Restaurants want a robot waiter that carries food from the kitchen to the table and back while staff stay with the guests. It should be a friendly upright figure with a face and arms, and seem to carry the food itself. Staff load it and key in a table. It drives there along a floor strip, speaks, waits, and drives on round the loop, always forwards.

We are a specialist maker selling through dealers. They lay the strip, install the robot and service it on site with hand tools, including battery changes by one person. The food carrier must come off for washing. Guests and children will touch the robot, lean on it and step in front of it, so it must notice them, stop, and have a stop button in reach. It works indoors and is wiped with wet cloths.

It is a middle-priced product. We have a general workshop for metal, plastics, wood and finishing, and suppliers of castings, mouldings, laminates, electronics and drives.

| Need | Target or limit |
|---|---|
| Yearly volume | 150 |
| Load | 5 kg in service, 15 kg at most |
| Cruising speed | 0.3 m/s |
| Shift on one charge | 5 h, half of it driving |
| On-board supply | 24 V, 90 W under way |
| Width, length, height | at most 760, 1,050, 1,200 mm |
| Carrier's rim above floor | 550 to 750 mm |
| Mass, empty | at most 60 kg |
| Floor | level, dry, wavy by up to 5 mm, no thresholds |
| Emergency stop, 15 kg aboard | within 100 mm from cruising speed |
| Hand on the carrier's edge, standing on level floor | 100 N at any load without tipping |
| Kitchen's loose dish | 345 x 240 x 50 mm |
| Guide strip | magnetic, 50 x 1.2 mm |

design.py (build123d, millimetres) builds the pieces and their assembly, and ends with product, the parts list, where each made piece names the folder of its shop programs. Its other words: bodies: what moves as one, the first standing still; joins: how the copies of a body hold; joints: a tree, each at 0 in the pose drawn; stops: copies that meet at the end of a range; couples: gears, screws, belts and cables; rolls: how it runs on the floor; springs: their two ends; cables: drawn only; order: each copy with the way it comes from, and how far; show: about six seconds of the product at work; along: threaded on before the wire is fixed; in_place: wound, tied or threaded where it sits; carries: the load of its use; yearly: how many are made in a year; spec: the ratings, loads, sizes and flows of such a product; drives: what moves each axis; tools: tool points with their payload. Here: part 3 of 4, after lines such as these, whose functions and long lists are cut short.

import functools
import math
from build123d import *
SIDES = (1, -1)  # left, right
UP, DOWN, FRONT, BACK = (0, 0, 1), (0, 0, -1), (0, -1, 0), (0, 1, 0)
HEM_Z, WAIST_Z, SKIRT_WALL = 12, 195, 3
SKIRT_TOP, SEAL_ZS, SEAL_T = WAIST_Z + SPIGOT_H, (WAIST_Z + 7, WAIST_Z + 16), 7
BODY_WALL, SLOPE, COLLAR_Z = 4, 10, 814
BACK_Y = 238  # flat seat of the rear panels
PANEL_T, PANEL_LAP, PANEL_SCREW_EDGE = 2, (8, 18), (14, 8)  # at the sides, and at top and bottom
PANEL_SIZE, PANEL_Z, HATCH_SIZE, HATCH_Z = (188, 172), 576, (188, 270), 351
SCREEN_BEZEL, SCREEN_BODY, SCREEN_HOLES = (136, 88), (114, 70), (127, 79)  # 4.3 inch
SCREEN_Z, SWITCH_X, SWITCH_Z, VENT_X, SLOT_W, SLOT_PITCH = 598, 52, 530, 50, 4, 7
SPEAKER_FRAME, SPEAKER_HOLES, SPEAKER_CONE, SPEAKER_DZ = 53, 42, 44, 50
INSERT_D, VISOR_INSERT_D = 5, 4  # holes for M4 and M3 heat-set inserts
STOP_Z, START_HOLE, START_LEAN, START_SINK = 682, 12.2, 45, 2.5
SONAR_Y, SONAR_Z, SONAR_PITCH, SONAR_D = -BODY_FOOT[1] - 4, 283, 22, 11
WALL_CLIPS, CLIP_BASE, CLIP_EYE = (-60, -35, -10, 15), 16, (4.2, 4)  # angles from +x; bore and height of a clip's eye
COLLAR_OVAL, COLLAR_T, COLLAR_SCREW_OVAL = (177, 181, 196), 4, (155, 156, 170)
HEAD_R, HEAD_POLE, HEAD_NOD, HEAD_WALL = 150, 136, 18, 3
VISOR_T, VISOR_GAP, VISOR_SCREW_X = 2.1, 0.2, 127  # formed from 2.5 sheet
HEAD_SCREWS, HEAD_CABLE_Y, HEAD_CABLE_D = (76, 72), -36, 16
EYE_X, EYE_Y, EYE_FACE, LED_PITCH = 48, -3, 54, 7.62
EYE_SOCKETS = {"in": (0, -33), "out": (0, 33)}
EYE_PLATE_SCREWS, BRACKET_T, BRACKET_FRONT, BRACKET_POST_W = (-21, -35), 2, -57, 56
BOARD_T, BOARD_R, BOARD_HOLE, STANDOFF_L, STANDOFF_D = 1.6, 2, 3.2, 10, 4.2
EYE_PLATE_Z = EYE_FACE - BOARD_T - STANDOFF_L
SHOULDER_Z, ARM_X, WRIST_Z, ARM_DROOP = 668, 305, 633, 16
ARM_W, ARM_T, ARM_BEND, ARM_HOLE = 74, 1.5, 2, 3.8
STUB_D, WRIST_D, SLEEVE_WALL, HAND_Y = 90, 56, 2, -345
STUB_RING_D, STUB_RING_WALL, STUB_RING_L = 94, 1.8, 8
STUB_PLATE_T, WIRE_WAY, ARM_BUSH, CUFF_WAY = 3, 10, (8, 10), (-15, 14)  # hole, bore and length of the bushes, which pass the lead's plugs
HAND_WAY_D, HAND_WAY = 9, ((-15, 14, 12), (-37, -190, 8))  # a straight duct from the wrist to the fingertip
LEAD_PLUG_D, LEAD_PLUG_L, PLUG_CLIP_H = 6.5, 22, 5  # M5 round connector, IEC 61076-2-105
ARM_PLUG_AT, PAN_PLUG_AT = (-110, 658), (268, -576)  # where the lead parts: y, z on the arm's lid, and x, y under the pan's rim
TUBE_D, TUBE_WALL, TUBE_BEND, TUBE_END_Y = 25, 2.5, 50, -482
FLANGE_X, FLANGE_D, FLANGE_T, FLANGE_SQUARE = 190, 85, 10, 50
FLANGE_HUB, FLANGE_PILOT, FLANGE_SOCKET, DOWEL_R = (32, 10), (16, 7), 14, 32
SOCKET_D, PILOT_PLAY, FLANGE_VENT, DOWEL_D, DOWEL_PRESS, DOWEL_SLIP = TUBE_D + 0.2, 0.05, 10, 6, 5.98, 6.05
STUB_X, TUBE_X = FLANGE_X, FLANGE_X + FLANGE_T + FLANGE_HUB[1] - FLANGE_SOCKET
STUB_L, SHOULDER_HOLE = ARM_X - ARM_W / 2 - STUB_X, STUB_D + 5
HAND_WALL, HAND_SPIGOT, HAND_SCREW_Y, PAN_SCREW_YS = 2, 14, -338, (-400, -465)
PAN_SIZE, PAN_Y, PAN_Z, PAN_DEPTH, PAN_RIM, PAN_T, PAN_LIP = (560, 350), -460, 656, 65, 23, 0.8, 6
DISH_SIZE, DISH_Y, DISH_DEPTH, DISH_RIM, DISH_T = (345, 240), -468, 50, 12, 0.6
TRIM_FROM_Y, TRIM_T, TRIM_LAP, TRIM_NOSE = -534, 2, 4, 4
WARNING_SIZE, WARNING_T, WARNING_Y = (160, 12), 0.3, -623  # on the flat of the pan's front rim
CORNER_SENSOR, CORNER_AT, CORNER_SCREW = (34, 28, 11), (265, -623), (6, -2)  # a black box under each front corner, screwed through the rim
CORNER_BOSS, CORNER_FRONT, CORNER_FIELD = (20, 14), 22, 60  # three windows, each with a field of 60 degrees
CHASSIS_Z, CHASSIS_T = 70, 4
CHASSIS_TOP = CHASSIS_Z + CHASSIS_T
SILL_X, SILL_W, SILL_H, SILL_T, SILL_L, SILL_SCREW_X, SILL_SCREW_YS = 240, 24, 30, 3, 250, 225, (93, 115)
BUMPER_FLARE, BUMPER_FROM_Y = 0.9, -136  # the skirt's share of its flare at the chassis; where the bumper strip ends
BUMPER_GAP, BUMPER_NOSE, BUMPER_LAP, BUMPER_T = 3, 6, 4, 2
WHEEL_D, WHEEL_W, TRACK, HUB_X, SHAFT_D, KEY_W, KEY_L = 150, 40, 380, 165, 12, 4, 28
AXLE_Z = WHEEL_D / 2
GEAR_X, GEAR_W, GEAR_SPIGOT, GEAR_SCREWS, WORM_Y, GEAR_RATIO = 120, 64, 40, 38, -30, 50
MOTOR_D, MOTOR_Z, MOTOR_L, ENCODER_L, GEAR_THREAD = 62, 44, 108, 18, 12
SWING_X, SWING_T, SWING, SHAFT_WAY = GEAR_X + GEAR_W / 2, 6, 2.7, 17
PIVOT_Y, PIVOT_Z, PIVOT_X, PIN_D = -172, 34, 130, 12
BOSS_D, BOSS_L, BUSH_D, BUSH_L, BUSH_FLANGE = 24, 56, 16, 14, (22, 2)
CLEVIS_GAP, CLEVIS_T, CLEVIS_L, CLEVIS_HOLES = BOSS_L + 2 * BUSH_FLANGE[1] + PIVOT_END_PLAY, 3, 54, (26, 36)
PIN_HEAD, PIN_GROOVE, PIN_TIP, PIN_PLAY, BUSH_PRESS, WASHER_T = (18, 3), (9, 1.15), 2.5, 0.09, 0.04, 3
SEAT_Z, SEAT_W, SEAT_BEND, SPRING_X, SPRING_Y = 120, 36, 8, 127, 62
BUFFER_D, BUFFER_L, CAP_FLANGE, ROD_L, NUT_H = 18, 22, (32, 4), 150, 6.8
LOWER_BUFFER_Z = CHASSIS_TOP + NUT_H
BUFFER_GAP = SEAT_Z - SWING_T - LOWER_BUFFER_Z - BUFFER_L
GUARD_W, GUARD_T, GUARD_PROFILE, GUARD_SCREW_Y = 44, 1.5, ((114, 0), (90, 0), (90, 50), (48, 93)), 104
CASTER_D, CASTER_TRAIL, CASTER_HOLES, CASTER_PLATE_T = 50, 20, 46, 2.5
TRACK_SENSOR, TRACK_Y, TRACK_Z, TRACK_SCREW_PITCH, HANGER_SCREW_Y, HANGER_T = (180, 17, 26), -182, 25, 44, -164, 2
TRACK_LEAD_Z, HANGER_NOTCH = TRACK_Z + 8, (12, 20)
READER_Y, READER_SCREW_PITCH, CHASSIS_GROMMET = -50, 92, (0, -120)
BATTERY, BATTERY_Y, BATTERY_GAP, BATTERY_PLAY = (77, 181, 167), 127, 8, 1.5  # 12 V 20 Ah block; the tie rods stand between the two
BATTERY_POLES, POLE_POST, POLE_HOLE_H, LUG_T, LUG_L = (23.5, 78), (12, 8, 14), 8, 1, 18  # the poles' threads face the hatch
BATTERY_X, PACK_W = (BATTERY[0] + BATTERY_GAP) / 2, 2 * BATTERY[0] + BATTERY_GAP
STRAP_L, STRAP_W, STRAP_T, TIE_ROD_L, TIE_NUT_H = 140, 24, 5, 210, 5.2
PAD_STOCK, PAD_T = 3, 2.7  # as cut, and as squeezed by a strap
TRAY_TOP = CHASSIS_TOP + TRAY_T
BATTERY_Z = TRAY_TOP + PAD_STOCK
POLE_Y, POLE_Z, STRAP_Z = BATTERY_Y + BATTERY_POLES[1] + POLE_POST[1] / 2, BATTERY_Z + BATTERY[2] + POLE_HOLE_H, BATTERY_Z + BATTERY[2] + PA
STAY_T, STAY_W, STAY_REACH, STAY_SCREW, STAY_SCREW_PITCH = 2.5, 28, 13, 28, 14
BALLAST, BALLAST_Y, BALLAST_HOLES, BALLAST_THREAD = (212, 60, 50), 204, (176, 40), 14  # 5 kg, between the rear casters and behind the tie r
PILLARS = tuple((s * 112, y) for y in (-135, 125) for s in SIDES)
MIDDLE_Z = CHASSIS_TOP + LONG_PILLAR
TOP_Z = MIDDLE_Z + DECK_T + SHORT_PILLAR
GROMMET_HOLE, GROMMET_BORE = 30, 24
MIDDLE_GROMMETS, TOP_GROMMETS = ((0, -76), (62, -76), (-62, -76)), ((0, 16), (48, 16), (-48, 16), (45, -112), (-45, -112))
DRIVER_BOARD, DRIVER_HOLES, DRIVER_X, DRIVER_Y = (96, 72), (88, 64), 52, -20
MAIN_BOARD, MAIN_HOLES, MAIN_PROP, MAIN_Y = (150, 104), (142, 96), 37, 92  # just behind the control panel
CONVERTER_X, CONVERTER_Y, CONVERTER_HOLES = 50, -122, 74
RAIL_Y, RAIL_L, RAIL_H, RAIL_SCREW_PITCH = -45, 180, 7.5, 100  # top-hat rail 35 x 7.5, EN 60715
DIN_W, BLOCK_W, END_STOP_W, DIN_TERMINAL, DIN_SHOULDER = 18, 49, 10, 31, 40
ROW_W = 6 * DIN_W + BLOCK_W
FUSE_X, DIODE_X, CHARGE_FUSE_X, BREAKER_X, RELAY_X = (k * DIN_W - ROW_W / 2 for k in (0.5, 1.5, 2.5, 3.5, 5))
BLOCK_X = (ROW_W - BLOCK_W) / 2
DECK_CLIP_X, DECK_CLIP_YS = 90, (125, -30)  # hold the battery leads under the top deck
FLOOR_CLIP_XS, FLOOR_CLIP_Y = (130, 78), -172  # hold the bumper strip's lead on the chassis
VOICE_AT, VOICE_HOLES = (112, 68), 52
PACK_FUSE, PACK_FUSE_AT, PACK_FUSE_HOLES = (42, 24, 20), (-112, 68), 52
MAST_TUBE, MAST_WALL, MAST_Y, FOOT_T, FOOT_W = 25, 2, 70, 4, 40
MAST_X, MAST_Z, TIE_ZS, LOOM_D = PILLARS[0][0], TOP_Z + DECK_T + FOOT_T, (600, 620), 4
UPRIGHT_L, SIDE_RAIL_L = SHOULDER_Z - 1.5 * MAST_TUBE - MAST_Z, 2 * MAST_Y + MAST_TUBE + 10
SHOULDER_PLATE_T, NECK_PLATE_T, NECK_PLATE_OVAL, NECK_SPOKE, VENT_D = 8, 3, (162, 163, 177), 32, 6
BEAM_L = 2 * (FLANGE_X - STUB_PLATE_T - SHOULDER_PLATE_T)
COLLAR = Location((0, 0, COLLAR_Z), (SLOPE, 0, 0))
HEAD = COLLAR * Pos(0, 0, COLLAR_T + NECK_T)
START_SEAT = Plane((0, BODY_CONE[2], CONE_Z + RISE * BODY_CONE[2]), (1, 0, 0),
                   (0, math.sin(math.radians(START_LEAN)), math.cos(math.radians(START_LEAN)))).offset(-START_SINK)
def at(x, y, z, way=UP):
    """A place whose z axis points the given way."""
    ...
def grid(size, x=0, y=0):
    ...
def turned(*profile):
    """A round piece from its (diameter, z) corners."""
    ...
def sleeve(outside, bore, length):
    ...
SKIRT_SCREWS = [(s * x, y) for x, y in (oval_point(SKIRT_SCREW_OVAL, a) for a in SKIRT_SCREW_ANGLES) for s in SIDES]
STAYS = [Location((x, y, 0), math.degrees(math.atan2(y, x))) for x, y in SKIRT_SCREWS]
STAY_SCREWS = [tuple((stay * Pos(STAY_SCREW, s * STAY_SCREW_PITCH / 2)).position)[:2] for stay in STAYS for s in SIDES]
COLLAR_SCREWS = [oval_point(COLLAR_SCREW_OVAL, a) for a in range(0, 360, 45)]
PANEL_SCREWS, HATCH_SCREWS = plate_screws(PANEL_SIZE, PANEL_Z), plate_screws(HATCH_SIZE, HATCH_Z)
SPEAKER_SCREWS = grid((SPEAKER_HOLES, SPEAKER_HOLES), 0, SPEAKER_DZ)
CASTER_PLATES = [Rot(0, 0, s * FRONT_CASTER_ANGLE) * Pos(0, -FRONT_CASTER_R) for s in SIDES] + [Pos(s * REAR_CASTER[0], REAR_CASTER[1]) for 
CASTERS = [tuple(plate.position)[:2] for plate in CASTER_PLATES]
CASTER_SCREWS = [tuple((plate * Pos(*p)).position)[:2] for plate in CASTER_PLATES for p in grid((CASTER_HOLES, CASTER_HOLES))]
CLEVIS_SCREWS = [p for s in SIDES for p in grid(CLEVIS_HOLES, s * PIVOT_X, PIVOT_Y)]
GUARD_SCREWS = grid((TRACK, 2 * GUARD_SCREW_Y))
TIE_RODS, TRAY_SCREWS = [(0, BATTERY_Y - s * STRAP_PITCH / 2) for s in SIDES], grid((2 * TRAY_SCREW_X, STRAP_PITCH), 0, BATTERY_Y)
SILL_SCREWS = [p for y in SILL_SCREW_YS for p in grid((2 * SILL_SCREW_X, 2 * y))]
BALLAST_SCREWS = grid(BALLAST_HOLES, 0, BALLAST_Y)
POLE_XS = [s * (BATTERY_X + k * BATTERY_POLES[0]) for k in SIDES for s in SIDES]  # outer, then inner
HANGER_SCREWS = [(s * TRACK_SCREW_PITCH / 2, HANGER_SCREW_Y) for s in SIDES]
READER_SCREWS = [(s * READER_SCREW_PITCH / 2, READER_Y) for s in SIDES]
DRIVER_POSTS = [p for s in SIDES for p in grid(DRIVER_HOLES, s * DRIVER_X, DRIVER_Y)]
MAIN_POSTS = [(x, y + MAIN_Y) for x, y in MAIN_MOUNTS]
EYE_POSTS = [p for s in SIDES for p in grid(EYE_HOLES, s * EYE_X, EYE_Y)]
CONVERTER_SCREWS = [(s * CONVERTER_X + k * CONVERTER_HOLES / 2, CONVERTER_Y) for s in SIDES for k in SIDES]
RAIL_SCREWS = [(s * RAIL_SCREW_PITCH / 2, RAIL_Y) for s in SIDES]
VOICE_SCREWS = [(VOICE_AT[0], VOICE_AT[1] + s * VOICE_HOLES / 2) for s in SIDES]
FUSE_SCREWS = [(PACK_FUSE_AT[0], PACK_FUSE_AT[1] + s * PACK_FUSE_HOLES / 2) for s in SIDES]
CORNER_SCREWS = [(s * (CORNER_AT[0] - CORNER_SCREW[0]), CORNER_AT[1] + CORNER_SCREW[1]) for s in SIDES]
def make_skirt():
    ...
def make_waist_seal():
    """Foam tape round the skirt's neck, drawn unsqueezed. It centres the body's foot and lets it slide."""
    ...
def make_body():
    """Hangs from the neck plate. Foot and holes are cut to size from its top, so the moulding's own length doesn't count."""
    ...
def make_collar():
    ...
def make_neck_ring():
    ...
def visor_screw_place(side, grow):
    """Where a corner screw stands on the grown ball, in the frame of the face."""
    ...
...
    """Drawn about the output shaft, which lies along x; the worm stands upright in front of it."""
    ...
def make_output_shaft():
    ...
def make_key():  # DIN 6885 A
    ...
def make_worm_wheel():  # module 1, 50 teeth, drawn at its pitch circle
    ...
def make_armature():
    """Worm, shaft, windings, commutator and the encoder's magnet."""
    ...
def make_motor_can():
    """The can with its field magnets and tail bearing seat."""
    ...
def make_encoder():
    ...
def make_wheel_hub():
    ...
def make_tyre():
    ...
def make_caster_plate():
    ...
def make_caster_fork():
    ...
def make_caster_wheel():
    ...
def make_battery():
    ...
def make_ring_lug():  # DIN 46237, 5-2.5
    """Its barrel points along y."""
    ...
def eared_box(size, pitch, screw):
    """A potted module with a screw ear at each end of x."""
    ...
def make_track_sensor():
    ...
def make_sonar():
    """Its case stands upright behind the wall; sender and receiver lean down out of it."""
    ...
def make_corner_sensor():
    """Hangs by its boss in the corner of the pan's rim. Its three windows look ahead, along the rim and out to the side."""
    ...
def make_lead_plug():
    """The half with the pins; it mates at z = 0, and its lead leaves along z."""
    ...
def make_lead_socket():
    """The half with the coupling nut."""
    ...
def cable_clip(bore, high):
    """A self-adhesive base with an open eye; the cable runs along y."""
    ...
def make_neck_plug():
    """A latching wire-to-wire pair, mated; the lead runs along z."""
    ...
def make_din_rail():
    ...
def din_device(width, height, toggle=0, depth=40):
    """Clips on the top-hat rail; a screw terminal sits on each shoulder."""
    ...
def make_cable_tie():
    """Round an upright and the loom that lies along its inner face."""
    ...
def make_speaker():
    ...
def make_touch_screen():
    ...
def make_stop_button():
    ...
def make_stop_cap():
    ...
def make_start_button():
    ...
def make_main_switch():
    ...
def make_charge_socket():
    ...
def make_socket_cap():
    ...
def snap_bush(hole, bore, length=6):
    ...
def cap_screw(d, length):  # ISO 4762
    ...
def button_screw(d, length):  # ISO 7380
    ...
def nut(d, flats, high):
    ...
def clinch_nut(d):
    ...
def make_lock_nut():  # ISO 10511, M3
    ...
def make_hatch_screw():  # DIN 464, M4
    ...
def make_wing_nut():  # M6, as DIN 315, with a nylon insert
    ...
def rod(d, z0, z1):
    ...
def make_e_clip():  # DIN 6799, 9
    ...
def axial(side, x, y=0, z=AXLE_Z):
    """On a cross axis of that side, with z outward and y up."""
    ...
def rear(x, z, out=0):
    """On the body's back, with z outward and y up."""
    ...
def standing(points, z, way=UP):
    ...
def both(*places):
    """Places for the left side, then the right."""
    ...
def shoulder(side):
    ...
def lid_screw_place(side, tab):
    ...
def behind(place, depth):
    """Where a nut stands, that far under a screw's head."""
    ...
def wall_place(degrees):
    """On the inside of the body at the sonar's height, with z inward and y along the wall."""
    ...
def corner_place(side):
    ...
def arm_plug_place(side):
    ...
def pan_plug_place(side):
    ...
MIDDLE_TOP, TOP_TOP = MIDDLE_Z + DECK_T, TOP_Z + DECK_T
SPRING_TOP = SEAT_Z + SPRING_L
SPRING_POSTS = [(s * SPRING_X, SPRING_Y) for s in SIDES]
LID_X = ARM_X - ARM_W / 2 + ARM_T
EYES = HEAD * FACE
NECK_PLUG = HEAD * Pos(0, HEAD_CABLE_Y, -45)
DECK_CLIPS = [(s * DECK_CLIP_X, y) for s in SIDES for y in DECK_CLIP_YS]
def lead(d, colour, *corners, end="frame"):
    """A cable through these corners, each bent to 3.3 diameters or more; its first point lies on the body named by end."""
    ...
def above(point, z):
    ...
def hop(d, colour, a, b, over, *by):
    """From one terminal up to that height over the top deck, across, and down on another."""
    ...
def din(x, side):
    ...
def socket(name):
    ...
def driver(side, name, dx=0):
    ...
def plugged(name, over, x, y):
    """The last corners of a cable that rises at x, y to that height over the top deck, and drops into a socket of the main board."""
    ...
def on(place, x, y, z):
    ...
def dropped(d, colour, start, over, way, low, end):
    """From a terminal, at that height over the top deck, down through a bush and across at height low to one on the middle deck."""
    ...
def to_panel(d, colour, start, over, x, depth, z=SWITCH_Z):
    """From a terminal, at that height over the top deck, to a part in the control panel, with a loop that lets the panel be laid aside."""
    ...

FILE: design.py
def harness():
    (_, front_y), (mx, my), _ = MIDDLE_GROMMETS
    (_, top_y), (tx, ty), _, (px, py), _ = TOP_GROMMETS
    floor_y, voice_z, speaker_z, eye_back = CHASSIS_GROMMET[1], MIDDLE_TOP + 14, HATCH_Z + SPEAKER_DZ, EYE_FACE - BOARD_T
    loom_x, (tie_low, tie_high), motor_z = MAST_X - (MAST_TUBE + LOOM_D) / 2, TIE_ZS, AXLE_Z + MOTOR_Z + MOTOR_L
    converter_z, clip_z, floor_z, (voice_x, voice_y) = MIDDLE_TOP + 22, TOP_Z - CLIP_EYE[1], CHASSIS_TOP + CLIP_EYE[1], VOICE_AT
    lug_y, lug_z, fuse_x, fuse_z = POLE_Y + LUG_T, POLE_Z + LUG_L, PACK_FUSE_AT[0], MIDDLE_TOP + PACK_FUSE[2]
    cables = [
        # 2.5 mm2 single cores; those of the batteries keep beside the way in which the blocks lift out
        *(lead(3.6, colour, (x, lug_y, lug_z), (x, lug_y, lug_z + 14), (s * DECK_CLIP_X, lug_y, lug_z + 34), (s * DECK_CLIP_X, lug_y, clip_z), (s * DECK_CLIP_X, RAIL_Y, clip_z),
               (s * DECK_CLIP_X, py, clip_z - 9), (s * (px + 8), py, clip_z - 9), (s * (px + 8), py, TOP_TOP + 82), above(end, TOP_TOP + 82), end)
          for s, x, colour, end in zip(SIDES, POLE_XS, ("black", "red"), (din(BLOCK_X + 19, -1), din(BREAKER_X, -1)))),
        # the series link: a slack lead from each inner pole to the pack fuse, laid aside when a block is changed
        *(lead(3.6, "blue", (x, lug_y, lug_z), (x, lug_y, z), (-DECK_CLIP_X, 165, z), (-DECK_CLIP_X, 105, z), (fuse_x, y, z), (fuse_x, y, fuse_z))
          for x, y, z in ((x, PACK_FUSE_AT[1] - 14 * s, fuse_z + 30 + 5 * s) for s, x in zip(SIDES, POLE_XS[2:]))),
        to_panel(3.6, "red", din(BREAKER_X + 3, 1), 100, SWITCH_X - 4, 36),
        to_panel(3.6, "red", din(BLOCK_X - 9, 1), 92, SWITCH_X + 4, 36),
        hop(3.6, "red", din(BLOCK_X - 18, -1), din(RELAY_X - 2, -1), 66),
        hop(3, "red", din(BLOCK_X - 18, 1), din(FUSE_X, 1), 76, (20, 2), (-55, 2)),
        # charger: 1.5 mm2 through diode and fuse to the breaker, and to the block; a pilot pair to the main board
        to_panel(3, "red", din(DIODE_X, 1), 92, -SWITCH_X - 5, 26),
        hop(3, "red", din(DIODE_X - 2, -1), din(CHARGE_FUSE_X + 2, -1), 56),
        hop(3, "red", din(CHARGE_FUSE_X - 5, 1), din(BREAKER_X - 2, 1), 56),
        to_panel(3, "black", din(BLOCK_X + 9, 1), 86, -SWITCH_X + 5, 26),
        to_panel(3, "grey", socket("charger"), 60, -SWITCH_X, 26, SWITCH_Z + 5),
        # converter outputs, the relay's coil and second contact, and voice
        dropped(4, "yellow", socket("12 V"), 38, (-tx - 4, ty - 6), 392, (CONVERTER_X - 20, CONVERTER_Y + 15, converter_z)),
        dropped(4, "orange", socket("5 V"), 44, (-tx + 3, ty - 6), 384, (-CONVERTER_X + 20, CONVERTER_Y + 15, converter_z)),
        hop(4, "blue", socket("relay"), din(RELAY_X, 1), 56),
        dropped(3.5, "white", socket("voice"), 44, (tx, ty - 6), 400, (voice_x, voice_y - 4, voice_z)),
        *(lead(2, colour, (voice_x + k, voice_y + 4, voice_z), (voice_x + k, voice_y + 4, 330), (135 + k, 110, 330), (135 + k, 150, 330), (104 + k, 196 + k, 350),
               (40, 190 + k, 350), (k, 190, 370), (k, 190, speaker_z), (k, BACK_Y - 24, speaker_z)) for k, colour in ((2, "red"), (-2, "black"))),
        # sensors; the sonar's lead is clipped round the inside of the body, and goes on with it
        lead(4, "black", (0, TRACK_Y, TRACK_LEAD_Z), (0, floor_y - 4, TRACK_LEAD_Z), (0, floor_y - 4, 150), (-4, front_y, 230), (-4, front_y, 312),
             (-5, top_y, 370), *plugged("track", 36, -5, top_y)),
        lead(4, "grey", (0, READER_Y - 28, CHASSIS_Z - 22), (0, floor_y + 4, CHASSIS_Z - 22), (0, floor_y + 4, 140), (4, front_y, 210), (4, front_y, 312),
             (5, top_y, 370), *plugged("tag", 36, 5, top_y)),
        lead(3, "black", (232, BUMPER_FROM_Y - 4, CHASSIS_TOP + BUMPER_T), (215, BUMPER_FROM_Y - 14, floor_z + 6), (185, FLOOR_CLIP_Y, floor_z),
             (mx - 6, FLOOR_CLIP_Y, floor_z), (mx - 6, FLOOR_CLIP_Y, 110), (mx - 6, my - 5, 230), (mx - 6, my - 5, 328), (0, top_y - 6, 425), *plugged("bumper", 46, 0, top_y - 6)),
        lead(3.5, "white", (0, SONAR_Y + 20, SONAR_Z), (0, SONAR_Y + 40, SONAR_Z), *(on(wall_place(a), 0, y, CLIP_EYE[1]) for a in WALL_CLIPS for y in (-15, 15)),
             (120, 200, 330), (120, 200, TOP_TOP - 30), *plugged("sonar", 48, 85, 138)),
        # back and head; the loop under the neck plug lets the head be raised by 150 mm
        lead(LOOM_D, "yellow", (0, BACK_Y - 42, STOP_Z), above(socket("stop"), STOP_Z), socket("stop")),
        lead(3, "grey", on(START_SEAT.location, 0, 0, -24), on(START_SEAT.location, 0, 0, -100), above(socket("start"), 600), socket("start")),
        to_panel(4, "grey", socket("screen"), 70, -4, 22, SCREEN_Z),
        lead(LOOM_D, "black", socket("eyes"), above(socket("eyes"), TOP_TOP + 60), (loom_x, MAST_Y + 3, tie_low - 25), (loom_x, MAST_Y + 3, tie_high + 90), (60, -70, tie_high + 90),
             (60, -70, tie_high), (0, -45, tie_high), on(NECK_PLUG, 0, 0, -50),
             on(HEAD, 0, HEAD_CABLE_Y, 40), on(EYES, EYE_X + EYE_SOCKETS["in"][0], EYE_Y + EYE_SOCKETS["in"][1], eye_back - 42),
             on(EYES, EYE_X + EYE_SOCKETS["in"][0], EYE_Y + EYE_SOCKETS["in"][1], eye_back)),
        # the eyes are chained; the second one's "out" socket stays empty
        lead(4, "black", *(on(EYES, s * EYE_X + EYE_SOCKETS[name][0], EYE_Y + EYE_SOCKETS[name][1], eye_back - out)
                           for s, name, out in ((1, "out", 0), (1, "out", 48), (-1, "in", 48), (-1, "in", 0))))]
    for s, name in zip(SIDES, ("left", "right")):
        wrist, fingertip = ((s * (ARM_X + x), HAND_Y + y, WRIST_Z + z) for x, y, z in HAND_WAY)
        pan_plug, arm_plug, lip_x, lap_z = pan_plug_place(s), arm_plug_place(s), s * (PAN_SIZE[0] / 2 - TRIM_LAP / 2), PAN_Z - PAN_LIP + 0.7
        tail_x, tail_y, tail_z = on(pan_plug, 0, 0, LEAD_PLUG_L)
        cables += [
            # 1.5 mm2 to the driver, 0.75 mm2 to the converter
            dropped(3, "red", din(RELAY_X - 11 + 3 * s, -1), 62 - 3 * s, (-px + 8, py + 2 - 3 * s), 346 + 3 * s, driver(s, "supply", 2.5)),
            dropped(3, "black", din(BLOCK_X + 6 + 4 * s, -1), 62, (px + 3 * s, py + 6), 364 + 3 * s, driver(s, "supply", -2.5)),
            dropped(2.4, "red", din(FUSE_X + 3 * s, -1), 56 + 2 * s, (-px - 2 + 3 * s, py - 4 - 4 * s), 406 - 2 * s, (s * (CONVERTER_X + 22), CONVERTER_Y - 15, converter_z)),
            dropped(2.4, "black", din(BLOCK_X + 19 + 2 * s, 1), 72, (px + 2 * s, py - 7), 372 - 2 * s, (s * (CONVERTER_X + 14), CONVERTER_Y - 20, converter_z)),
            # motor pair, 1.5 mm2, and encoder lead, each with a loop for the suspension
            lead(6, "black", (s * GEAR_X, WORM_Y + MOTOR_D / 2, motor_z - 40), (s * GEAR_X, 23, motor_z - 40), (s * mx, 23, motor_z - 30), (s * mx, my + 5, motor_z - 10),
                 (s * mx, my + 5, 328), (s * mx, DRIVER_Y, 328), above(driver(s, "motor"), 328), driver(s, "motor"), end=f"{name} swing"),
            lead(3.5, "grey", (s * GEAR_X, WORM_Y - 23, motor_z + 9), (s * GEAR_X, -112, motor_z + 9), (s * (mx + 5), -112, motor_z + 14), (s * (mx + 5), my - 5, motor_z + 20),
                 (s * (mx + 5), my - 5, 365), (s * (tx + 7), ty + 3, 405), *plugged(f"{name} encoder", 32, s * (tx + 7), ty + 3), end=f"{name} swing"),
            lead(4, "white", driver(s, "control"), above(driver(s, "control"), 330), (s * (tx - 7), ty + 2, 376), *plugged(f"{name} driver", 36, s * (tx - 7), ty + 2)),
            # on the pan: the tails of the corner sensor and of the edge trim share one plug
            lead(3, "black", (tail_x, CORNER_AT[1] + CORNER_BOSS[1] / 2, tail_z), (tail_x, tail_y, tail_z)),
            lead(1.4, "black", (lip_x, TRIM_FROM_Y - 2, lap_z), (lip_x, tail_y - 9, lap_z), (tail_x, tail_y - 9, tail_z + 2), (tail_x, tail_y, tail_z + 2)),
            # in the arm, four cores: from the pan's plug through hand and cuff to the plug under the cover
            lead(3, "black", on(pan_plug, 0, 0, -LEAD_PLUG_L), on(pan_plug, 0, 0, -LEAD_PLUG_L - 5), fingertip, wrist,
                 *((s * (ARM_X + CUFF_WAY[0]), CUFF_Y + y, WRIST_Z + CUFF_WAY[1]) for y in (-25, 25)), (s * (LID_X + 8), -210, WRIST_Z - 18),
                 on(arm_plug, 0, 0, LEAD_PLUG_L + 20), on(arm_plug, 0, 0, LEAD_PLUG_L)),
            # on the mast: from there through the shoulder, and down to the main board
            lead(3, "black", on(arm_plug, 0, 0, -LEAD_PLUG_L), on(arm_plug, 0, 0, -LEAD_PLUG_L - 15), (s * (ARM_X - 24), -30, SHOULDER_Z + 22), (s * (ARM_X - 24), 15, SHOULDER_Z + 22),
                 *(on(flange_place(s, x), -DOWEL_R, 0, 0) for x in (FLANGE_X + 45, BEAM_L / 2 - 15)),
                 (s * loom_x, MAST_Y - 3, SHOULDER_Z + 8), (s * loom_x, MAST_Y - 3, tie_low - 20), above(socket(f"{name} corner"), TOP_TOP + 65), socket(f"{name} corner"))]
    return cables


# ---------------------------------------------------------------- the product

SILVER, STEEL, ALUMINIUM = "#c3c7cb paint", "mild steel S235", "aluminium 5052-H32"
GEARMOTOR = "DC motor 24 V 60 W 3000 rpm with worm gearbox 50:1 and Hall encoder"
WHEEL, CASTER = "drive wheel 150 x 40, polyurethane tread, 12 H7 keyed bore", "swivel plate castor 50 mm, ball race, 60 kg"
STOP = "emergency stop switch 22 mm, latching, normally closed, 24 V 5 A"


def made(name, material, finish, **more):
    return {name: {"folder": name.lower().replace(" ", "_"), "material": material, "finish": finish, **more}}


def bought(name, what, finish=None, grams=None, **more):
    return {name: {"bought": what, **({"finish": finish} if finish else {}), **({"grams": grams} if grams else {}), **more}}


def thread(male, d, pitch, start, end):
    return {"male": male, "d": d, "pitch": pitch, "from": list(start), "to": list(end)}


def each(name, count, first=1):
    return [f"{name}-{k}" for k in range(first, first + count)]


def half(name, count, k):
    """The copies of the left (k = 1) or right (k = 2) side, count to a side."""
    return each(name, count, (k - 1) * count + 1)


def put(copies, way=UP, travel=60):
    return {"put": [copies] if isinstance(copies, str) else copies, "from": list(way), "travel": travel}


def through_hatch(copy, *moves):
    """From its place by these moves, then out through the body's back."""
    return {"put": [copy], "path": [*moves, [0, BACK_Y + 50, 0]]}


def group(name, *steps):
    return {"group": name, "steps": list(steps)}


def pointing(place, sign=1):
    return [round(sign * v, 5) for v in Plane(place).z_dir]


if __name__ == "__main__":
    output_outer, output_inner = sleeve(32, 20.5, 9), sleeve(20.4, 15, 9)  # 6002
    worm_outer, worm_inner = sleeve(22, 12.6, 7), sleeve(12.5, 8, 7)  # 608
    lip_seal, buffer, m8_nut = sleeve(26, 15, 7), sleeve(BUFFER_D, 7.8, BUFFER_L), nut(8, 13, NUT_H)
    standoff, converter, panel_nut = sleeve(STANDOFF_D, 3, STANDOFF_L), eared_box((62, 50, 22), CONVERTER_HOLES, 4), nut(22, 26, 4)
    output_places = both(lambda s: axial(s, GEAR_X + OUTPUT_BEARING_X), lambda s: axial(s, GEAR_X - OUTPUT_BEARING_X - 9))
    worm_places = [Pos(s * GEAR_X, WORM_Y, AXLE_Z + z) for s in SIDES for z in WORM_BEARING_ZS]
    lid_places = [lid_screw_place(s, tab) for s in SIDES for tab in LID_TABS]
    cuff_places = [axial(k, k * s * ARM_X + ARM_W / 2, y, SHOULDER_Z + z) for s in SIDES for k in SIDES for y, z in CUFF_SCREWS]
    collar_places = [COLLAR * Pos(x, y, COLLAR_T) for x, y in COLLAR_SCREWS]
    eye_plate_places = [EYES * Pos(0, y, EYE_PLATE_Z + BRACKET_T) for y in EYE_PLATE_SCREWS]
    screen_places = [rear(x, z, PANEL_T + 4) for x, z in grid(SCREEN_HOLES, 0, SCREEN_Z)]
    speaker_places = [rear(x, HATCH_Z + z, PANEL_T) for x, z in SPEAKER_SCREWS]
    lug_places = [rear(x, POLE_Z, POLE_Y - BACK_Y) for x in POLE_XS]
    plug_places = both(arm_plug_place) + both(pan_plug_place)

    def copies(part, places):
        return [place * part for place in places]

    assembly = Compound(children=[
        Pos(0, 0, CHASSIS_Z) * make_chassis(),  # Chassis-1
        *copies(clinch_nut(6), standing(CASTER_SCREWS + SILL_SCREWS + CLEVIS_SCREWS, CHASSIS_TOP) + standing(TRAY_SCREWS + TIE_RODS, CHASSIS_Z, DOWN)),  # Chassis nut
        Pos(0, 0, CHASSIS_Z) * make_bumper_strip(),  # Bumper strip-1
        *copies(make_caster_plate(), CASTER_PLATES),  # Caster plate
        *copies(make_caster_fork(), standing(CASTERS, 0)),  # Caster fork
        *copies(make_caster_wheel(), [axial(1, x, y + CASTER_TRAIL, CASTER_D / 2) for x, y in CASTERS]),  # Caster wheel
        *copies(button_screw(6, 12), standing(CASTER_SCREWS, CHASSIS_Z - CASTER_PLATE_T, DOWN)),  # Caster screw
        Pos(0, TRACK_Y, CHASSIS_Z) * make_sensor_hanger(),  # Sensor hanger-1
        Pos(0, TRACK_Y, TRACK_Z) * make_track_sensor(),  # Track sensor-1
        *copies(button_screw(4, 8), [at(x, TRACK_Y + HANGER_T, TRACK_Z + TRACK_SENSOR[2] / 2, BACK) for x, _ in HANGER_SCREWS]),  # Sensor screw
        *copies(button_screw(4, 6), standing(HANGER_SCREWS, CHASSIS_Z - HANGER_T, DOWN)),  # Hanger screw
        at(0, READER_Y, CHASSIS_Z, DOWN) * eared_box((78, 56, 32), READER_SCREW_PITCH, 4),  # Tag reader-1
        *copies(button_screw(4, 8), standing(READER_SCREWS, CHASSIS_Z - 3, DOWN)),  # Reader screw
        *copies(snap_bush(GROMMET_HOLE, GROMMET_BORE), standing([CHASSIS_GROMMET], CHASSIS_TOP) + standing(MIDDLE_GROMMETS, MIDDLE_TOP) + standing(TOP_GROMMETS, TOP_TOP)),  # Cable bush
        # drives
        *copies(make_clevis(), both(lambda s: at(s * PIVOT_X, PIVOT_Y, CHASSIS_Z, DOWN))),  # Clevis
        *copies(button_screw(6, 12), standing(CLEVIS_SCREWS, CHASSIS_Z - CLEVIS_T, DOWN)),  # Clevis screw
        Pos(SWING_X, 0, AXLE_Z) * make_left_swing_arm(),  # Left swing arm-1
        Pos(-SWING_X, 0, AXLE_Z) * make_right_swing_arm(),  # Right swing arm-1
        *copies(make_pivot_boss(), both(lambda s: axial(s, PIVOT_X - BOSS_L / 2, PIVOT_Y, PIVOT_Z))),  # Pivot boss
        *copies(make_bush(), [axial(k, k * s * PIVOT_X - BOSS_L / 2, PIVOT_Y, PIVOT_Z) for s in SIDES for k in SIDES]),  # Bush
        *copies(make_pivot_pin(), both(lambda s: axial(s, PIVOT_X - CLEVIS_GAP / 2 - CLEVIS_T, PIVOT_Y, PIVOT_Z))),  # Pivot pin
        *copies(make_e_clip(), both(lambda s: axial(s, PIVOT_X - CLEVIS_GAP / 2 - CLEVIS_T + PIN_GRIP + 0.025, PIVOT_Y, PIVOT_Z))),  # E-clip
        *copies(make_gear_case(), both(lambda s: Pos(s * GEAR_X, 0, AXLE_Z))),  # Gear case
        *copies(make_output_shaft(), both(lambda s: axial(s, GEAR_X))),  # Output shaft
        *copies(make_worm_wheel(), both(lambda s: axial(s, GEAR_X))),  # Worm wheel
        *copies(output_outer, output_places),  # Output bearing outer ring
        *copies(output_inner, output_places),  # Output bearing inner ring
        *copies(lip_seal, both(lambda s: axial(s, GEAR_X + SEAL_X), lambda s: axial(s, GEAR_X - SEAL_X - 7))),  # Lip seal
        *copies(make_armature(), both(lambda s: Pos(s * GEAR_X, WORM_Y, AXLE_Z))),  # Armature
        *copies(worm_outer, worm_places),  # Motor bearing outer ring
        *copies(worm_inner, worm_places),  # Motor bearing inner ring
        *copies(make_motor_can(), both(lambda s: Pos(s * GEAR_X, WORM_Y, AXLE_Z + MOTOR_Z))),  # Motor can
        *copies(make_encoder(), both(lambda s: Pos(s * GEAR_X, WORM_Y, AXLE_Z + MOTOR_Z + MOTOR_L))),  # Encoder
        *copies(cap_screw(5, 16), [axial(s, SWING_X + SWING_T, y, z) for s in SIDES for y, z in grid((GEAR_SCREWS, GEAR_SCREWS), 0, AXLE_Z)]),  # Gearbox screw
        *copies(make_key(), both(lambda s: axial(s, GEAR_X + KEY_X, 0, AXLE_Z + SHAFT_D / 2 - 2.5))),  # Key
        *copies(make_wheel_hub(), both(lambda s: axial(s, HUB_X))),  # Wheel hub
        *copies(make_tyre(), both(lambda s: axial(s, (TRACK - WHEEL_W) / 2))),  # Tyre
        *copies(make_wheel_washer(), both(lambda s: axial(s, HUB_X + WHEEL_W))),  # Wheel washer
        *copies(cap_screw(5, 16), both(lambda s: axial(s, HUB_X + WHEEL_W + WASHER_T))),  # Wheel screw
        *copies(rod(8, -ROD_L, 0), standing(SPRING_POSTS, CHASSIS_Z - 10 + ROD_L)),  # Guide rod
        *copies(m8_nut, standing(SPRING_POSTS, CHASSIS_Z - NUT_H) + standing(SPRING_POSTS, CHASSIS_TOP) + standing(SPRING_POSTS, SPRING_TOP + CAP_FLANGE[1])),  # Rod nut
        *copies(buffer, standing(SPRING_POSTS, LOWER_BUFFER_Z) + standing(SPRING_POSTS, SEAT_Z + BUFFER_GAP)),  # Buffer
        *copies(make_spring(), standing(SPRING_POSTS, SEAT_Z)),  # Spring
        *copies(make_spring_cap(), standing(SPRING_POSTS, SPRING_TOP, DOWN)),  # Spring cap
        *copies(make_splash_guard(), both(lambda s: Pos(s * TRACK / 2, 0, CHASSIS_TOP))),  # Splash guard
        *copies(button_screw(4, 6), standing(GUARD_SCREWS, CHASSIS_TOP + GUARD_T)),  # Guard screw

        *copies(make_sill(), both(lambda s: Location((s * SILL_X, 0, CHASSIS_Z), 90 - 90 * s))),  # Sill
        *copies(button_screw(6, 12), standing(SILL_SCREWS, CHASSIS_Z - SILL_T, DOWN)),  # Sill screw
        Pos(0, BALLAST_Y, CHASSIS_Z) * make_ballast(),  # Ballast-1
        *copies(button_screw(6, 12), standing(BALLAST_SCREWS, CHASSIS_TOP)),  # Ballast screw
        # batteries and decks
        Pos(0, BATTERY_Y, CHASSIS_TOP) * make_battery_tray(),  # Battery tray-1
        *copies(button_screw(6, 12), standing(TRAY_SCREWS, TRAY_TOP)),  # Tray screw
        *copies(rod(6, -TIE_ROD_L, 0), standing(TIE_RODS, CHASSIS_Z - 12 + TIE_ROD_L)),  # Tie rod
        *copies(nut(6, 10, TIE_NUT_H), standing(TIE_RODS, CHASSIS_Z - 4, DOWN)),  # Tie rod nut
        *copies(sleeve(BATTERY_GAP, 6, BATTERY[2] - 0.5), standing(TIE_RODS, BATTERY_Z)),  # Rod sleeve
        *copies(make_battery(), both(lambda s: Pos(s * BATTERY_X, BATTERY_Y, BATTERY_Z))),  # Battery
        *copies(make_ring_lug(), lug_places),  # Ring lug
        *copies(button_screw(5, 8), [place * Pos(0, 0, LUG_T) for place in lug_places]),  # Pole screw
        Location((*PACK_FUSE_AT, MIDDLE_TOP), 90) * eared_box(PACK_FUSE, PACK_FUSE_HOLES, 3),  # Pack fuse-1
        *copies(button_screw(3, 8), standing(FUSE_SCREWS, MIDDLE_TOP + 3)),  # Fuse screw
        *copies(clinch_nut(3), standing(FUSE_SCREWS, MIDDLE_Z, DOWN)),  # Fuse nut
        *copies(make_battery_pad(), standing(TIE_RODS, STRAP_Z - PAD_STOCK) + standing(TIE_RODS, TRAY_TOP)),  # Battery pad
        *copies(make_battery_strap(), standing(TIE_RODS, STRAP_Z)),  # Battery strap
        *copies(make_wing_nut(), standing(TIE_RODS, STRAP_Z + STRAP_T)),  # Wing nut
        *copies(make_skirt_stay(), [Pos(0, 0, CHASSIS_TOP) * stay for stay in STAYS]),  # Skirt stay
        *copies(clinch_nut(5), standing(SKIRT_SCREWS, SKIRT_TOP - SKIRT_WALL - STAY_T, DOWN)),  # Stay nut
        *copies(button_screw(4, 8), standing(STAY_SCREWS, CHASSIS_TOP + STAY_T)),  # Stay screw
        *copies(make_long_pillar(), standing(PILLARS, CHASSIS_TOP)),  # Long pillar
        *copies(make_short_pillar(), standing(PILLARS, MIDDLE_TOP)),  # Short pillar
        *copies(cap_screw(8, 20), standing(PILLARS, CHASSIS_Z, DOWN)),  # Pillar screw
        *copies(cap_screw(8, 25), standing(PILLARS, MAST_Z)),  # Mast screw
        *copies(rod(8, -35, 0), standing(PILLARS, MIDDLE_TOP + 16)),  # Pillar stud
        Pos(0, 0, MIDDLE_Z) * make_middle_deck(),  # Middle deck-1
        Pos(0, 0, TOP_Z) * make_top_deck(),  # Top deck-1
        *copies(standoff, standing(DRIVER_POSTS, MIDDLE_Z) + standing(MAIN_POSTS, TOP_Z) + [EYES * Pos(x, y, EYE_PLATE_Z) for x, y in EYE_POSTS]),  # Standoff
        *copies(make_driver_board(), both(lambda s: Pos(s * DRIVER_X, DRIVER_Y, MIDDLE_Z + STANDOFF_L))),  # Driver board
        Pos(0, MAIN_Y, TOP_Z + STANDOFF_L) * make_main_board(),  # Main board-1
        *copies(button_screw(3, 6), standing(DRIVER_POSTS, MIDDLE_Z + STANDOFF_L + BOARD_T) + standing(MAIN_POSTS, TOP_Z + STANDOFF_L + BOARD_T)
                + [EYES * Pos(x, y, EYE_FACE) for x, y in EYE_POSTS]),  # Board screw
        Pos(CONVERTER_X, CONVERTER_Y, MIDDLE_TOP) * converter,  # Twelve volt converter-1
        Pos(-CONVERTER_X, CONVERTER_Y, MIDDLE_TOP) * converter,  # Five volt converter-1
        *copies(button_screw(4, 10), standing(CONVERTER_SCREWS, MIDDLE_TOP + 3)),  # Converter screw
        *copies(clinch_nut(4), standing(CONVERTER_SCREWS, MIDDLE_Z, DOWN) + standing(RAIL_SCREWS, TOP_Z, DOWN)),  # Deck nut
        Pos(0, RAIL_Y, TOP_TOP) * make_din_rail(),  # DIN rail-1
        *copies(button_screw(4, 8), standing(RAIL_SCREWS, TOP_TOP + 1)),  # Rail screw
        *copies(din_device(END_STOP_W, 34, depth=24), both(lambda s: Pos(s * (ROW_W + END_STOP_W) / 2, RAIL_Y, TOP_TOP))),  # End stop
        Pos(FUSE_X, RAIL_Y, TOP_TOP) * din_device(DIN_W, 58, 3),  # Fuse holder-1
        Pos(DIODE_X, RAIL_Y, TOP_TOP) * din_device(DIN_W, 56),  # Charge diode-1
        Pos(CHARGE_FUSE_X, RAIL_Y, TOP_TOP) * din_device(DIN_W, 58, 3),  # Charge fuse-1
        Pos(BREAKER_X, RAIL_Y, TOP_TOP) * din_device(DIN_W, 62, 9),  # Breaker-1
        Pos(RELAY_X, RAIL_Y, TOP_TOP) * din_device(2 * DIN_W, 64),  # Drive relay-1
        Pos(BLOCK_X, RAIL_Y, TOP_TOP) * din_device(BLOCK_W, 48),  # Terminal block-1
        Location((*VOICE_AT, MIDDLE_TOP), 90) * eared_box((42, 36, 14), VOICE_HOLES, 3),  # Voice module-1
        *copies(button_screw(3, 8), standing(VOICE_SCREWS, MIDDLE_TOP + 3)),  # Voice screw
        *copies(clinch_nut(3), standing(VOICE_SCREWS, MIDDLE_Z, DOWN)),  # Voice nut
        # mast
        *copies(make_mast_foot(), both(lambda s: Pos(s * MAST_X, 0, MAST_Z - FOOT_T))),  # Mast foot
        *copies(make_cable_tie(), [Location((s * MAST_X, MAST_Y, z), 90 - 90 * s) for s in SIDES for z in TIE_ZS]),  # Cable tie
        *copies(make_upright(), standing(grid((2 * MAST_X, 2 * MAST_Y)), MAST_Z)),  # Upright
        *copies(make_side_rail(), both(lambda s: at(s * MAST_X, SIDE_RAIL_L / 2, SHOULDER_Z - MAST_TUBE, FRONT))),  # Side rail
        axial(1, -BEAM_L / 2, 0, SHOULDER_Z) * make_shoulder_beam(),  # Shoulder beam-1
        *copies(make_shoulder_plate(), both(lambda s: flange_place(s, BEAM_L / 2))),  # Shoulder plate
        Pos(0, 0, SHOULDER_Z + MAST_TUBE / 2) * make_neck_post(),  # Neck post-1
        COLLAR * Pos(0, 0, -BODY_WALL - NECK_PLATE_T) * make_neck_plate(),  # Neck plate-1
        *copies(clinch_nut(4), [behind(place, COLLAR_T + BODY_WALL + NECK_PLATE_T) for place in collar_places]),  # Collar nut
        # skirt and body
        Pos(0, 0, 0) * make_skirt(),  # Skirt-1
        *copies(cap_screw(5, 10), standing(SKIRT_SCREWS, SKIRT_TOP)),  # Skirt screw
        Pos(0, 0, 0) * make_waist_seal(),  # Waist seal-1
        Pos(0, 0, 0) * make_body(),  # Body-1
        at(0, SONAR_Y, SONAR_Z, FRONT) * make_sonar(),  # Sonar-1
        *copies(cable_clip(*CLIP_EYE), standing(DECK_CLIPS, TOP_Z, DOWN) + [wall_place(a) for a in WALL_CLIPS]
                + [Location((x, FLOOR_CLIP_Y, CHASSIS_TOP), 90) for x in FLOOR_CLIP_XS]),  # Cable clip
        rear(0, STOP_Z) * make_stop_button(),  # Stop button-1
        rear(0, STOP_Z) * make_stop_cap(),  # Stop cap-1
        START_SEAT.location * make_start_button(),  # Start button-1
        START_SEAT.location * Pos(0, 0, -BODY_WALL - 3) * nut(12, 15, 3),  # Button nut-1
        *copies(panel_nut, [rear(0, STOP_Z, -BODY_WALL - 4), *both(lambda s: rear(s * SWITCH_X, SWITCH_Z, -4))]),  # Panel nut
        *copies(turned((4, 0), (INSERT_D, 0), (INSERT_D, -4), (4, -4)), [rear(x, z) for x, z in PANEL_SCREWS + HATCH_SCREWS]),  # Insert
        rear(0, PANEL_Z) * make_control_panel(),  # Control panel-1
        rear(0, SCREEN_Z, PANEL_T) * make_touch_screen(),  # Touch screen-1
        *copies(button_screw(3, 8), screen_places),  # Screen screw
        *copies(clinch_nut(3), [behind(place, PANEL_T + 4) for place in screen_places]),  # Screen nut
        rear(0, HATCH_Z) * make_service_hatch(),  # Service hatch-1
        rear(SWITCH_X, SWITCH_Z, PANEL_T) * make_main_switch(),  # Main switch-1
        rear(-SWITCH_X, SWITCH_Z, PANEL_T) * make_charge_socket(),  # Charge socket-1
        rear(-SWITCH_X, SWITCH_Z, PANEL_T) * make_socket_cap(),  # Socket cap-1
        at(0, BACK_Y, HATCH_Z + SPEAKER_DZ, FRONT) * make_speaker(),  # Speaker-1
        *copies(button_screw(3, 10), speaker_places),  # Speaker screw
        *copies(make_lock_nut(), [behind(place, PANEL_T + 2) for place in speaker_places]),  # Speaker nut
        *copies(button_screw(4, 6), [rear(x, z, PANEL_T) for x, z in PANEL_SCREWS]),  # Panel screw
        *copies(make_hatch_screw(), [rear(x, z, PANEL_T) for x, z in HATCH_SCREWS]),  # Hatch screw
        # arms
        *copies(make_arm_flange(), both(lambda s: flange_place(s, FLANGE_X))),  # Arm flange
        *copies(rod(DOWEL_D, 0, 20), both(lambda s: flange_place(s, BEAM_L / 2) * Pos(DOWEL_R, 0))),  # Dowel
        *copies(cap_screw(8, 25), [flange_place(s, FLANGE_X + FLANGE_T) * Pos(*p) for s in SIDES for p in grid((FLANGE_SQUARE, FLANGE_SQUARE))]),  # Shoulder bolt
        shoulder(1) * make_left_arm_tube(),  # Left arm tube-1
        shoulder(-1) * make_right_arm_tube(),  # Right arm tube-1
        *copies(make_hand_plug(), both(lambda s: at(s * ARM_X, TUBE_END_Y, WRIST_Z, BACK))),  # Hand plug
        *copies(make_shoulder_stub(), both(lambda s: axial(s, STUB_X, 0, SHOULDER_Z))),  # Shoulder stub
        *copies(make_stub_plate(), both(lambda s: flange_place(s, STUB_X - STUB_PLATE_T))),  # Stub plate
        *copies(make_stub_ring(), both(lambda s: axial(s, STUB_X + STUB_L - STUB_RING_L, 0, SHOULDER_Z))),  # Stub ring
        shoulder(1) * make_left_arm_lid(),  # Left arm lid-1
        shoulder(-1) * make_right_arm_lid(),  # Right arm lid-1
        shoulder(1) * make_left_arm_band(),  # Left arm band-1
        shoulder(-1) * make_right_arm_band(),  # Right arm band-1
        *copies(make_arm_plate(), both(lambda s: shoulder(s) * Pos(s * (ARM_W - ARM_T) / 2, 0, 0))),  # Arm plate
        *copies(button_screw(3, 6), lid_places),  # Lid screw
        *copies(clinch_nut(3), [behind(place, 2 * ARM_T) for place in lid_places]),  # Lid nut
        *copies(make_cuff(), both(lambda s: Pos(s * ARM_X, CUFF_Y, WRIST_Z))),  # Cuff
        *copies(snap_bush(WIRE_WAY, *ARM_BUSH), both(lambda s: at(s * (ARM_X + CUFF_WAY[0]), CUFF_Y + ARM_T, WRIST_Z + CUFF_WAY[1], BACK))
                + both(lambda s: flange_place(s, FLANGE_X + FLANGE_T) * Pos(-DOWEL_R, 0))
                + both(lambda s: behind(flange_place(s, BEAM_L / 2) * Pos(-DOWEL_R, 0), 0))),  # Arm bush
        *copies(button_screw(3, 6), cuff_places),  # Cuff screw
        *copies(clinch_nut(3), [behind(place, 2 * ARM_T) for place in cuff_places]),  # Cuff nut
        *copies(make_wrist(), both(lambda s: at(s * ARM_X, CUFF_Y, WRIST_Z, FRONT))),  # Wrist
        Pos(ARM_X, HAND_Y, WRIST_Z) * make_left_hand(),  # Left hand-1
        Pos(-ARM_X, HAND_Y, WRIST_Z) * make_right_hand(),  # Right hand-1
        *copies(button_screw(5, 30), both(lambda s: at(s * ARM_X, HAND_SCREW_Y, WRIST_Z - WRIST_D / 2, DOWN))),  # Hand screw
        # collar and head
        COLLAR * make_collar(),  # Collar-1
        *copies(button_screw(4, 16), collar_places),  # Collar screw
        COLLAR * Pos(0, 0, COLLAR_T) * make_neck_ring(),  # Neck ring-1
        HEAD * make_head(),  # Head-1
        HEAD * make_head_bracket(),  # Head bracket-1
        *copies(button_screw(4, 20), [COLLAR * place for place in standing(grid(HEAD_SCREWS), 0, DOWN)]),  # Head screw
        HEAD * Pos(0, HEAD_CABLE_Y, HEAD_WALL + BRACKET_T) * snap_bush(HEAD_CABLE_D, HEAD_CABLE_D - 4),  # Neck bush-1
        NECK_PLUG * make_neck_plug(),  # Neck plug-1
        EYES * Pos(0, 0, EYE_PLATE_Z) * make_eye_plate(),  # Eye plate-1
        *copies(button_screw(4, 8), eye_plate_places),  # Eye plate screw
        *copies(clinch_nut(4), [HEAD * place for place in standing(grid(HEAD_SCREWS), HEAD_WALL + BRACKET_T)]
                + [behind(place, 2 * BRACKET_T) for place in eye_plate_places]),  # Bracket nut
        *copies(make_eye_board(), both(lambda s: EYES * Pos(s * EYE_X, EYE_Y, EYE_FACE - BOARD_T))),  # Eye board
        EYES * make_visor(),  # Visor-1
        *copies(turned((3, 0), (VISOR_INSERT_D, 0), (VISOR_INSERT_D, -3), (3, -3)), both(lambda s: EYES * visor_screw_place(s, VISOR_GAP))),  # Visor insert
        *copies(button_screw(3, 5), both(lambda s: EYES * visor_screw_place(s, VISOR_GAP + VISOR_T))),  # Visor screw
        # pans
        Pos(0, PAN_Y, PAN_Z) * make_pan(),  # Pan-1
        *copies(button_screw(5, 50), [axial(-s, PAN_RIM + PAN_T - PAN_SIZE[0] / 2, y, WRIST_Z) for s in SIDES for y in PAN_SCREW_YS]),  # Pan screw
        Pos(0, PAN_Y, PAN_Z) * make_edge_trim(),  # Edge trim-1
        Pos(0, WARNING_Y, PAN_Z) * make_warning_label(),  # Warning label-1
        *copies(make_corner_sensor(), both(corner_place)),  # Corner sensor
        *copies(button_screw(3, 6), standing(CORNER_SCREWS, PAN_Z)),  # Corner screw
        *copies(make_lead_plug(), plug_places),  # Lead plug
        *copies(make_lead_socket(), plug_places),  # Lead socket
        *copies(cable_clip(LEAD_PLUG_D, PLUG_CLIP_H), both(lambda s: Plane((s * LID_X, ARM_PLUG_AT[0] - CLIP_BASE / 2, ARM_PLUG_AT[1]), UP, (s, 0, 0)).location)
                + both(lambda s: at(s * PAN_PLUG_AT[0], PAN_PLUG_AT[1] - CLIP_BASE / 2, PAN_Z - PAN_T, DOWN))),  # Plug clip
        Pos(0, DISH_Y, PAN_Z - PAN_DEPTH + PAN_T + DISH_DEPTH) * make_inner_pan(),  # Inner pan-1
    ])


pieces = {}
for names, material, finish in (
        (["Skirt"], "ABS", "#123f8f paint"), (["Body", "Head"], "PA6", SILVER), (["Collar"], "ABS", SILVER), (["Neck ring"], "ABS", "black plastic"),
        (["Visor"], "acrylic", "#b0101c clear"), (["Left hand", "Right hand"], "resin", SILVER),
        (["Left arm band", "Right arm band", "Left arm lid", "Right arm lid", "Arm plate", "Stub plate", "Cuff", "Control panel", "Service hatch"], ALUMINIUM, SILVER),
        (["Shoulder stub", "Stub ring", "Wrist"], "aluminium 6063-T6", SILVER), (["Head bracket", "Eye plate", "Battery strap"], ALUMINIUM, "black paint"),
        (["Middle deck", "Top deck", "Sensor hanger", "Splash guard", "Battery tray"], ALUMINIUM, "aluminium"),
        (["Chassis", "Ballast", "Mast foot", "Upright", "Side rail", "Shoulder beam", "Shoulder plate", "Neck post", "Neck plate"], STEEL, "dark grey paint"),
        (["Left arm tube", "Right arm tube", "Arm flange", "Left swing arm", "Right swing arm", "Pivot boss", "Clevis", "Wheel washer", "Skirt stay", "Sill"], STEEL, "zinc steel"),
        (["Hand plug", "Long pillar", "Short pillar"], "aluminium 6061-T6", "aluminium"), (["Battery pad"], "rubber EPDM", "black rubber"),
        (["Spring cap", "Pivot pin"], "free-cutting steel 11SMnPb30", "zinc steel"),
        (["Bush"], "phosphor bronze", "bronze"), (["Spring"], "spring steel", "blackened steel"),
        (["Main board", "Driver board"], "FR4", "green plastic"), (["Eye board"], "FR4", "black plastic")):
    for name in names:
        pieces |= made(name, material, finish)
pieces["Head"]["inside"] = "black paint"
# The screws of the running gear, the ballast, the shoulders, the hands and the pan go in with thread locker.
for size, names in {
        "ISO7380 M3x5": ["Visor screw"], "ISO7380 M3x6": ["Board screw", "Lid screw", "Cuff screw", "Corner screw"], "ISO7380 M3x8": ["Voice screw", "Fuse screw", "Screen screw"],
        "ISO7380 M3x10": ["Speaker screw"], "ISO7380 M4x6": ["Hanger screw", "Guard screw", "Panel screw"],
        "ISO7380 M4x8": ["Sensor screw", "Reader screw", "Stay screw", "Rail screw", "Eye plate screw"], "ISO7380 M4x10": ["Converter screw"],
        "ISO7380 M4x16": ["Collar screw"], "ISO7380 M4x20": ["Head screw"], "ISO7380 M5x8": ["Pole screw"], "ISO7380 M5x30": ["Hand screw"],
        "ISO7380 M5x50": ["Pan screw"], "ISO7380 M6x12": ["Caster screw", "Clevis screw", "Sill screw", "Tray screw", "Ballast screw"],
        "ISO4762 M5x10": ["Skirt screw"], "ISO4762 M5x16": ["Gearbox screw", "Wheel screw"], "ISO4762 M8x20": ["Pillar screw"], "ISO4762 M8x25": ["Mast screw", "Shoulder bolt"],
        f"ROD M8x{ROD_L}": ["Guide rod"], "ROD M8x35": ["Pillar stud"], "ISO4032 M8": ["Rod nut"], "ISO10511 M3": ["Speaker nut"],
        f"ROD M6x{TIE_ROD_L}": ["Tie rod"], "ISO4032 M6": ["Tie rod nut"],
        "CLINCH M3": ["Voice nut", "Fuse nut", "Screen nut", "Lid nut", "Cuff nut"], "CLINCH M4": ["Deck nut", "Collar nut", "Bracket nut"], "CLINCH M5": ["Stay nut"],
        "CLINCH M6": ["Chassis nut"], f"STANDOFF M3x{STANDOFF_L}": ["Standoff"], "INSERT M3x3": ["Visor insert"], "INSERT M4x4": ["Insert"],
        "ISO2338 6x20": ["Dowel"], "DIN6799 9": ["E-clip"]}.items():
    for name in names:
        pieces |= bought(name, size)
pieces["Pan screw"]["finish"] = pieces["Corner screw"]["finish"] = "stainless steel"
barrel_22 = [thread(True, 22, 1, (0, 0, 0), (0, 0, -14))]
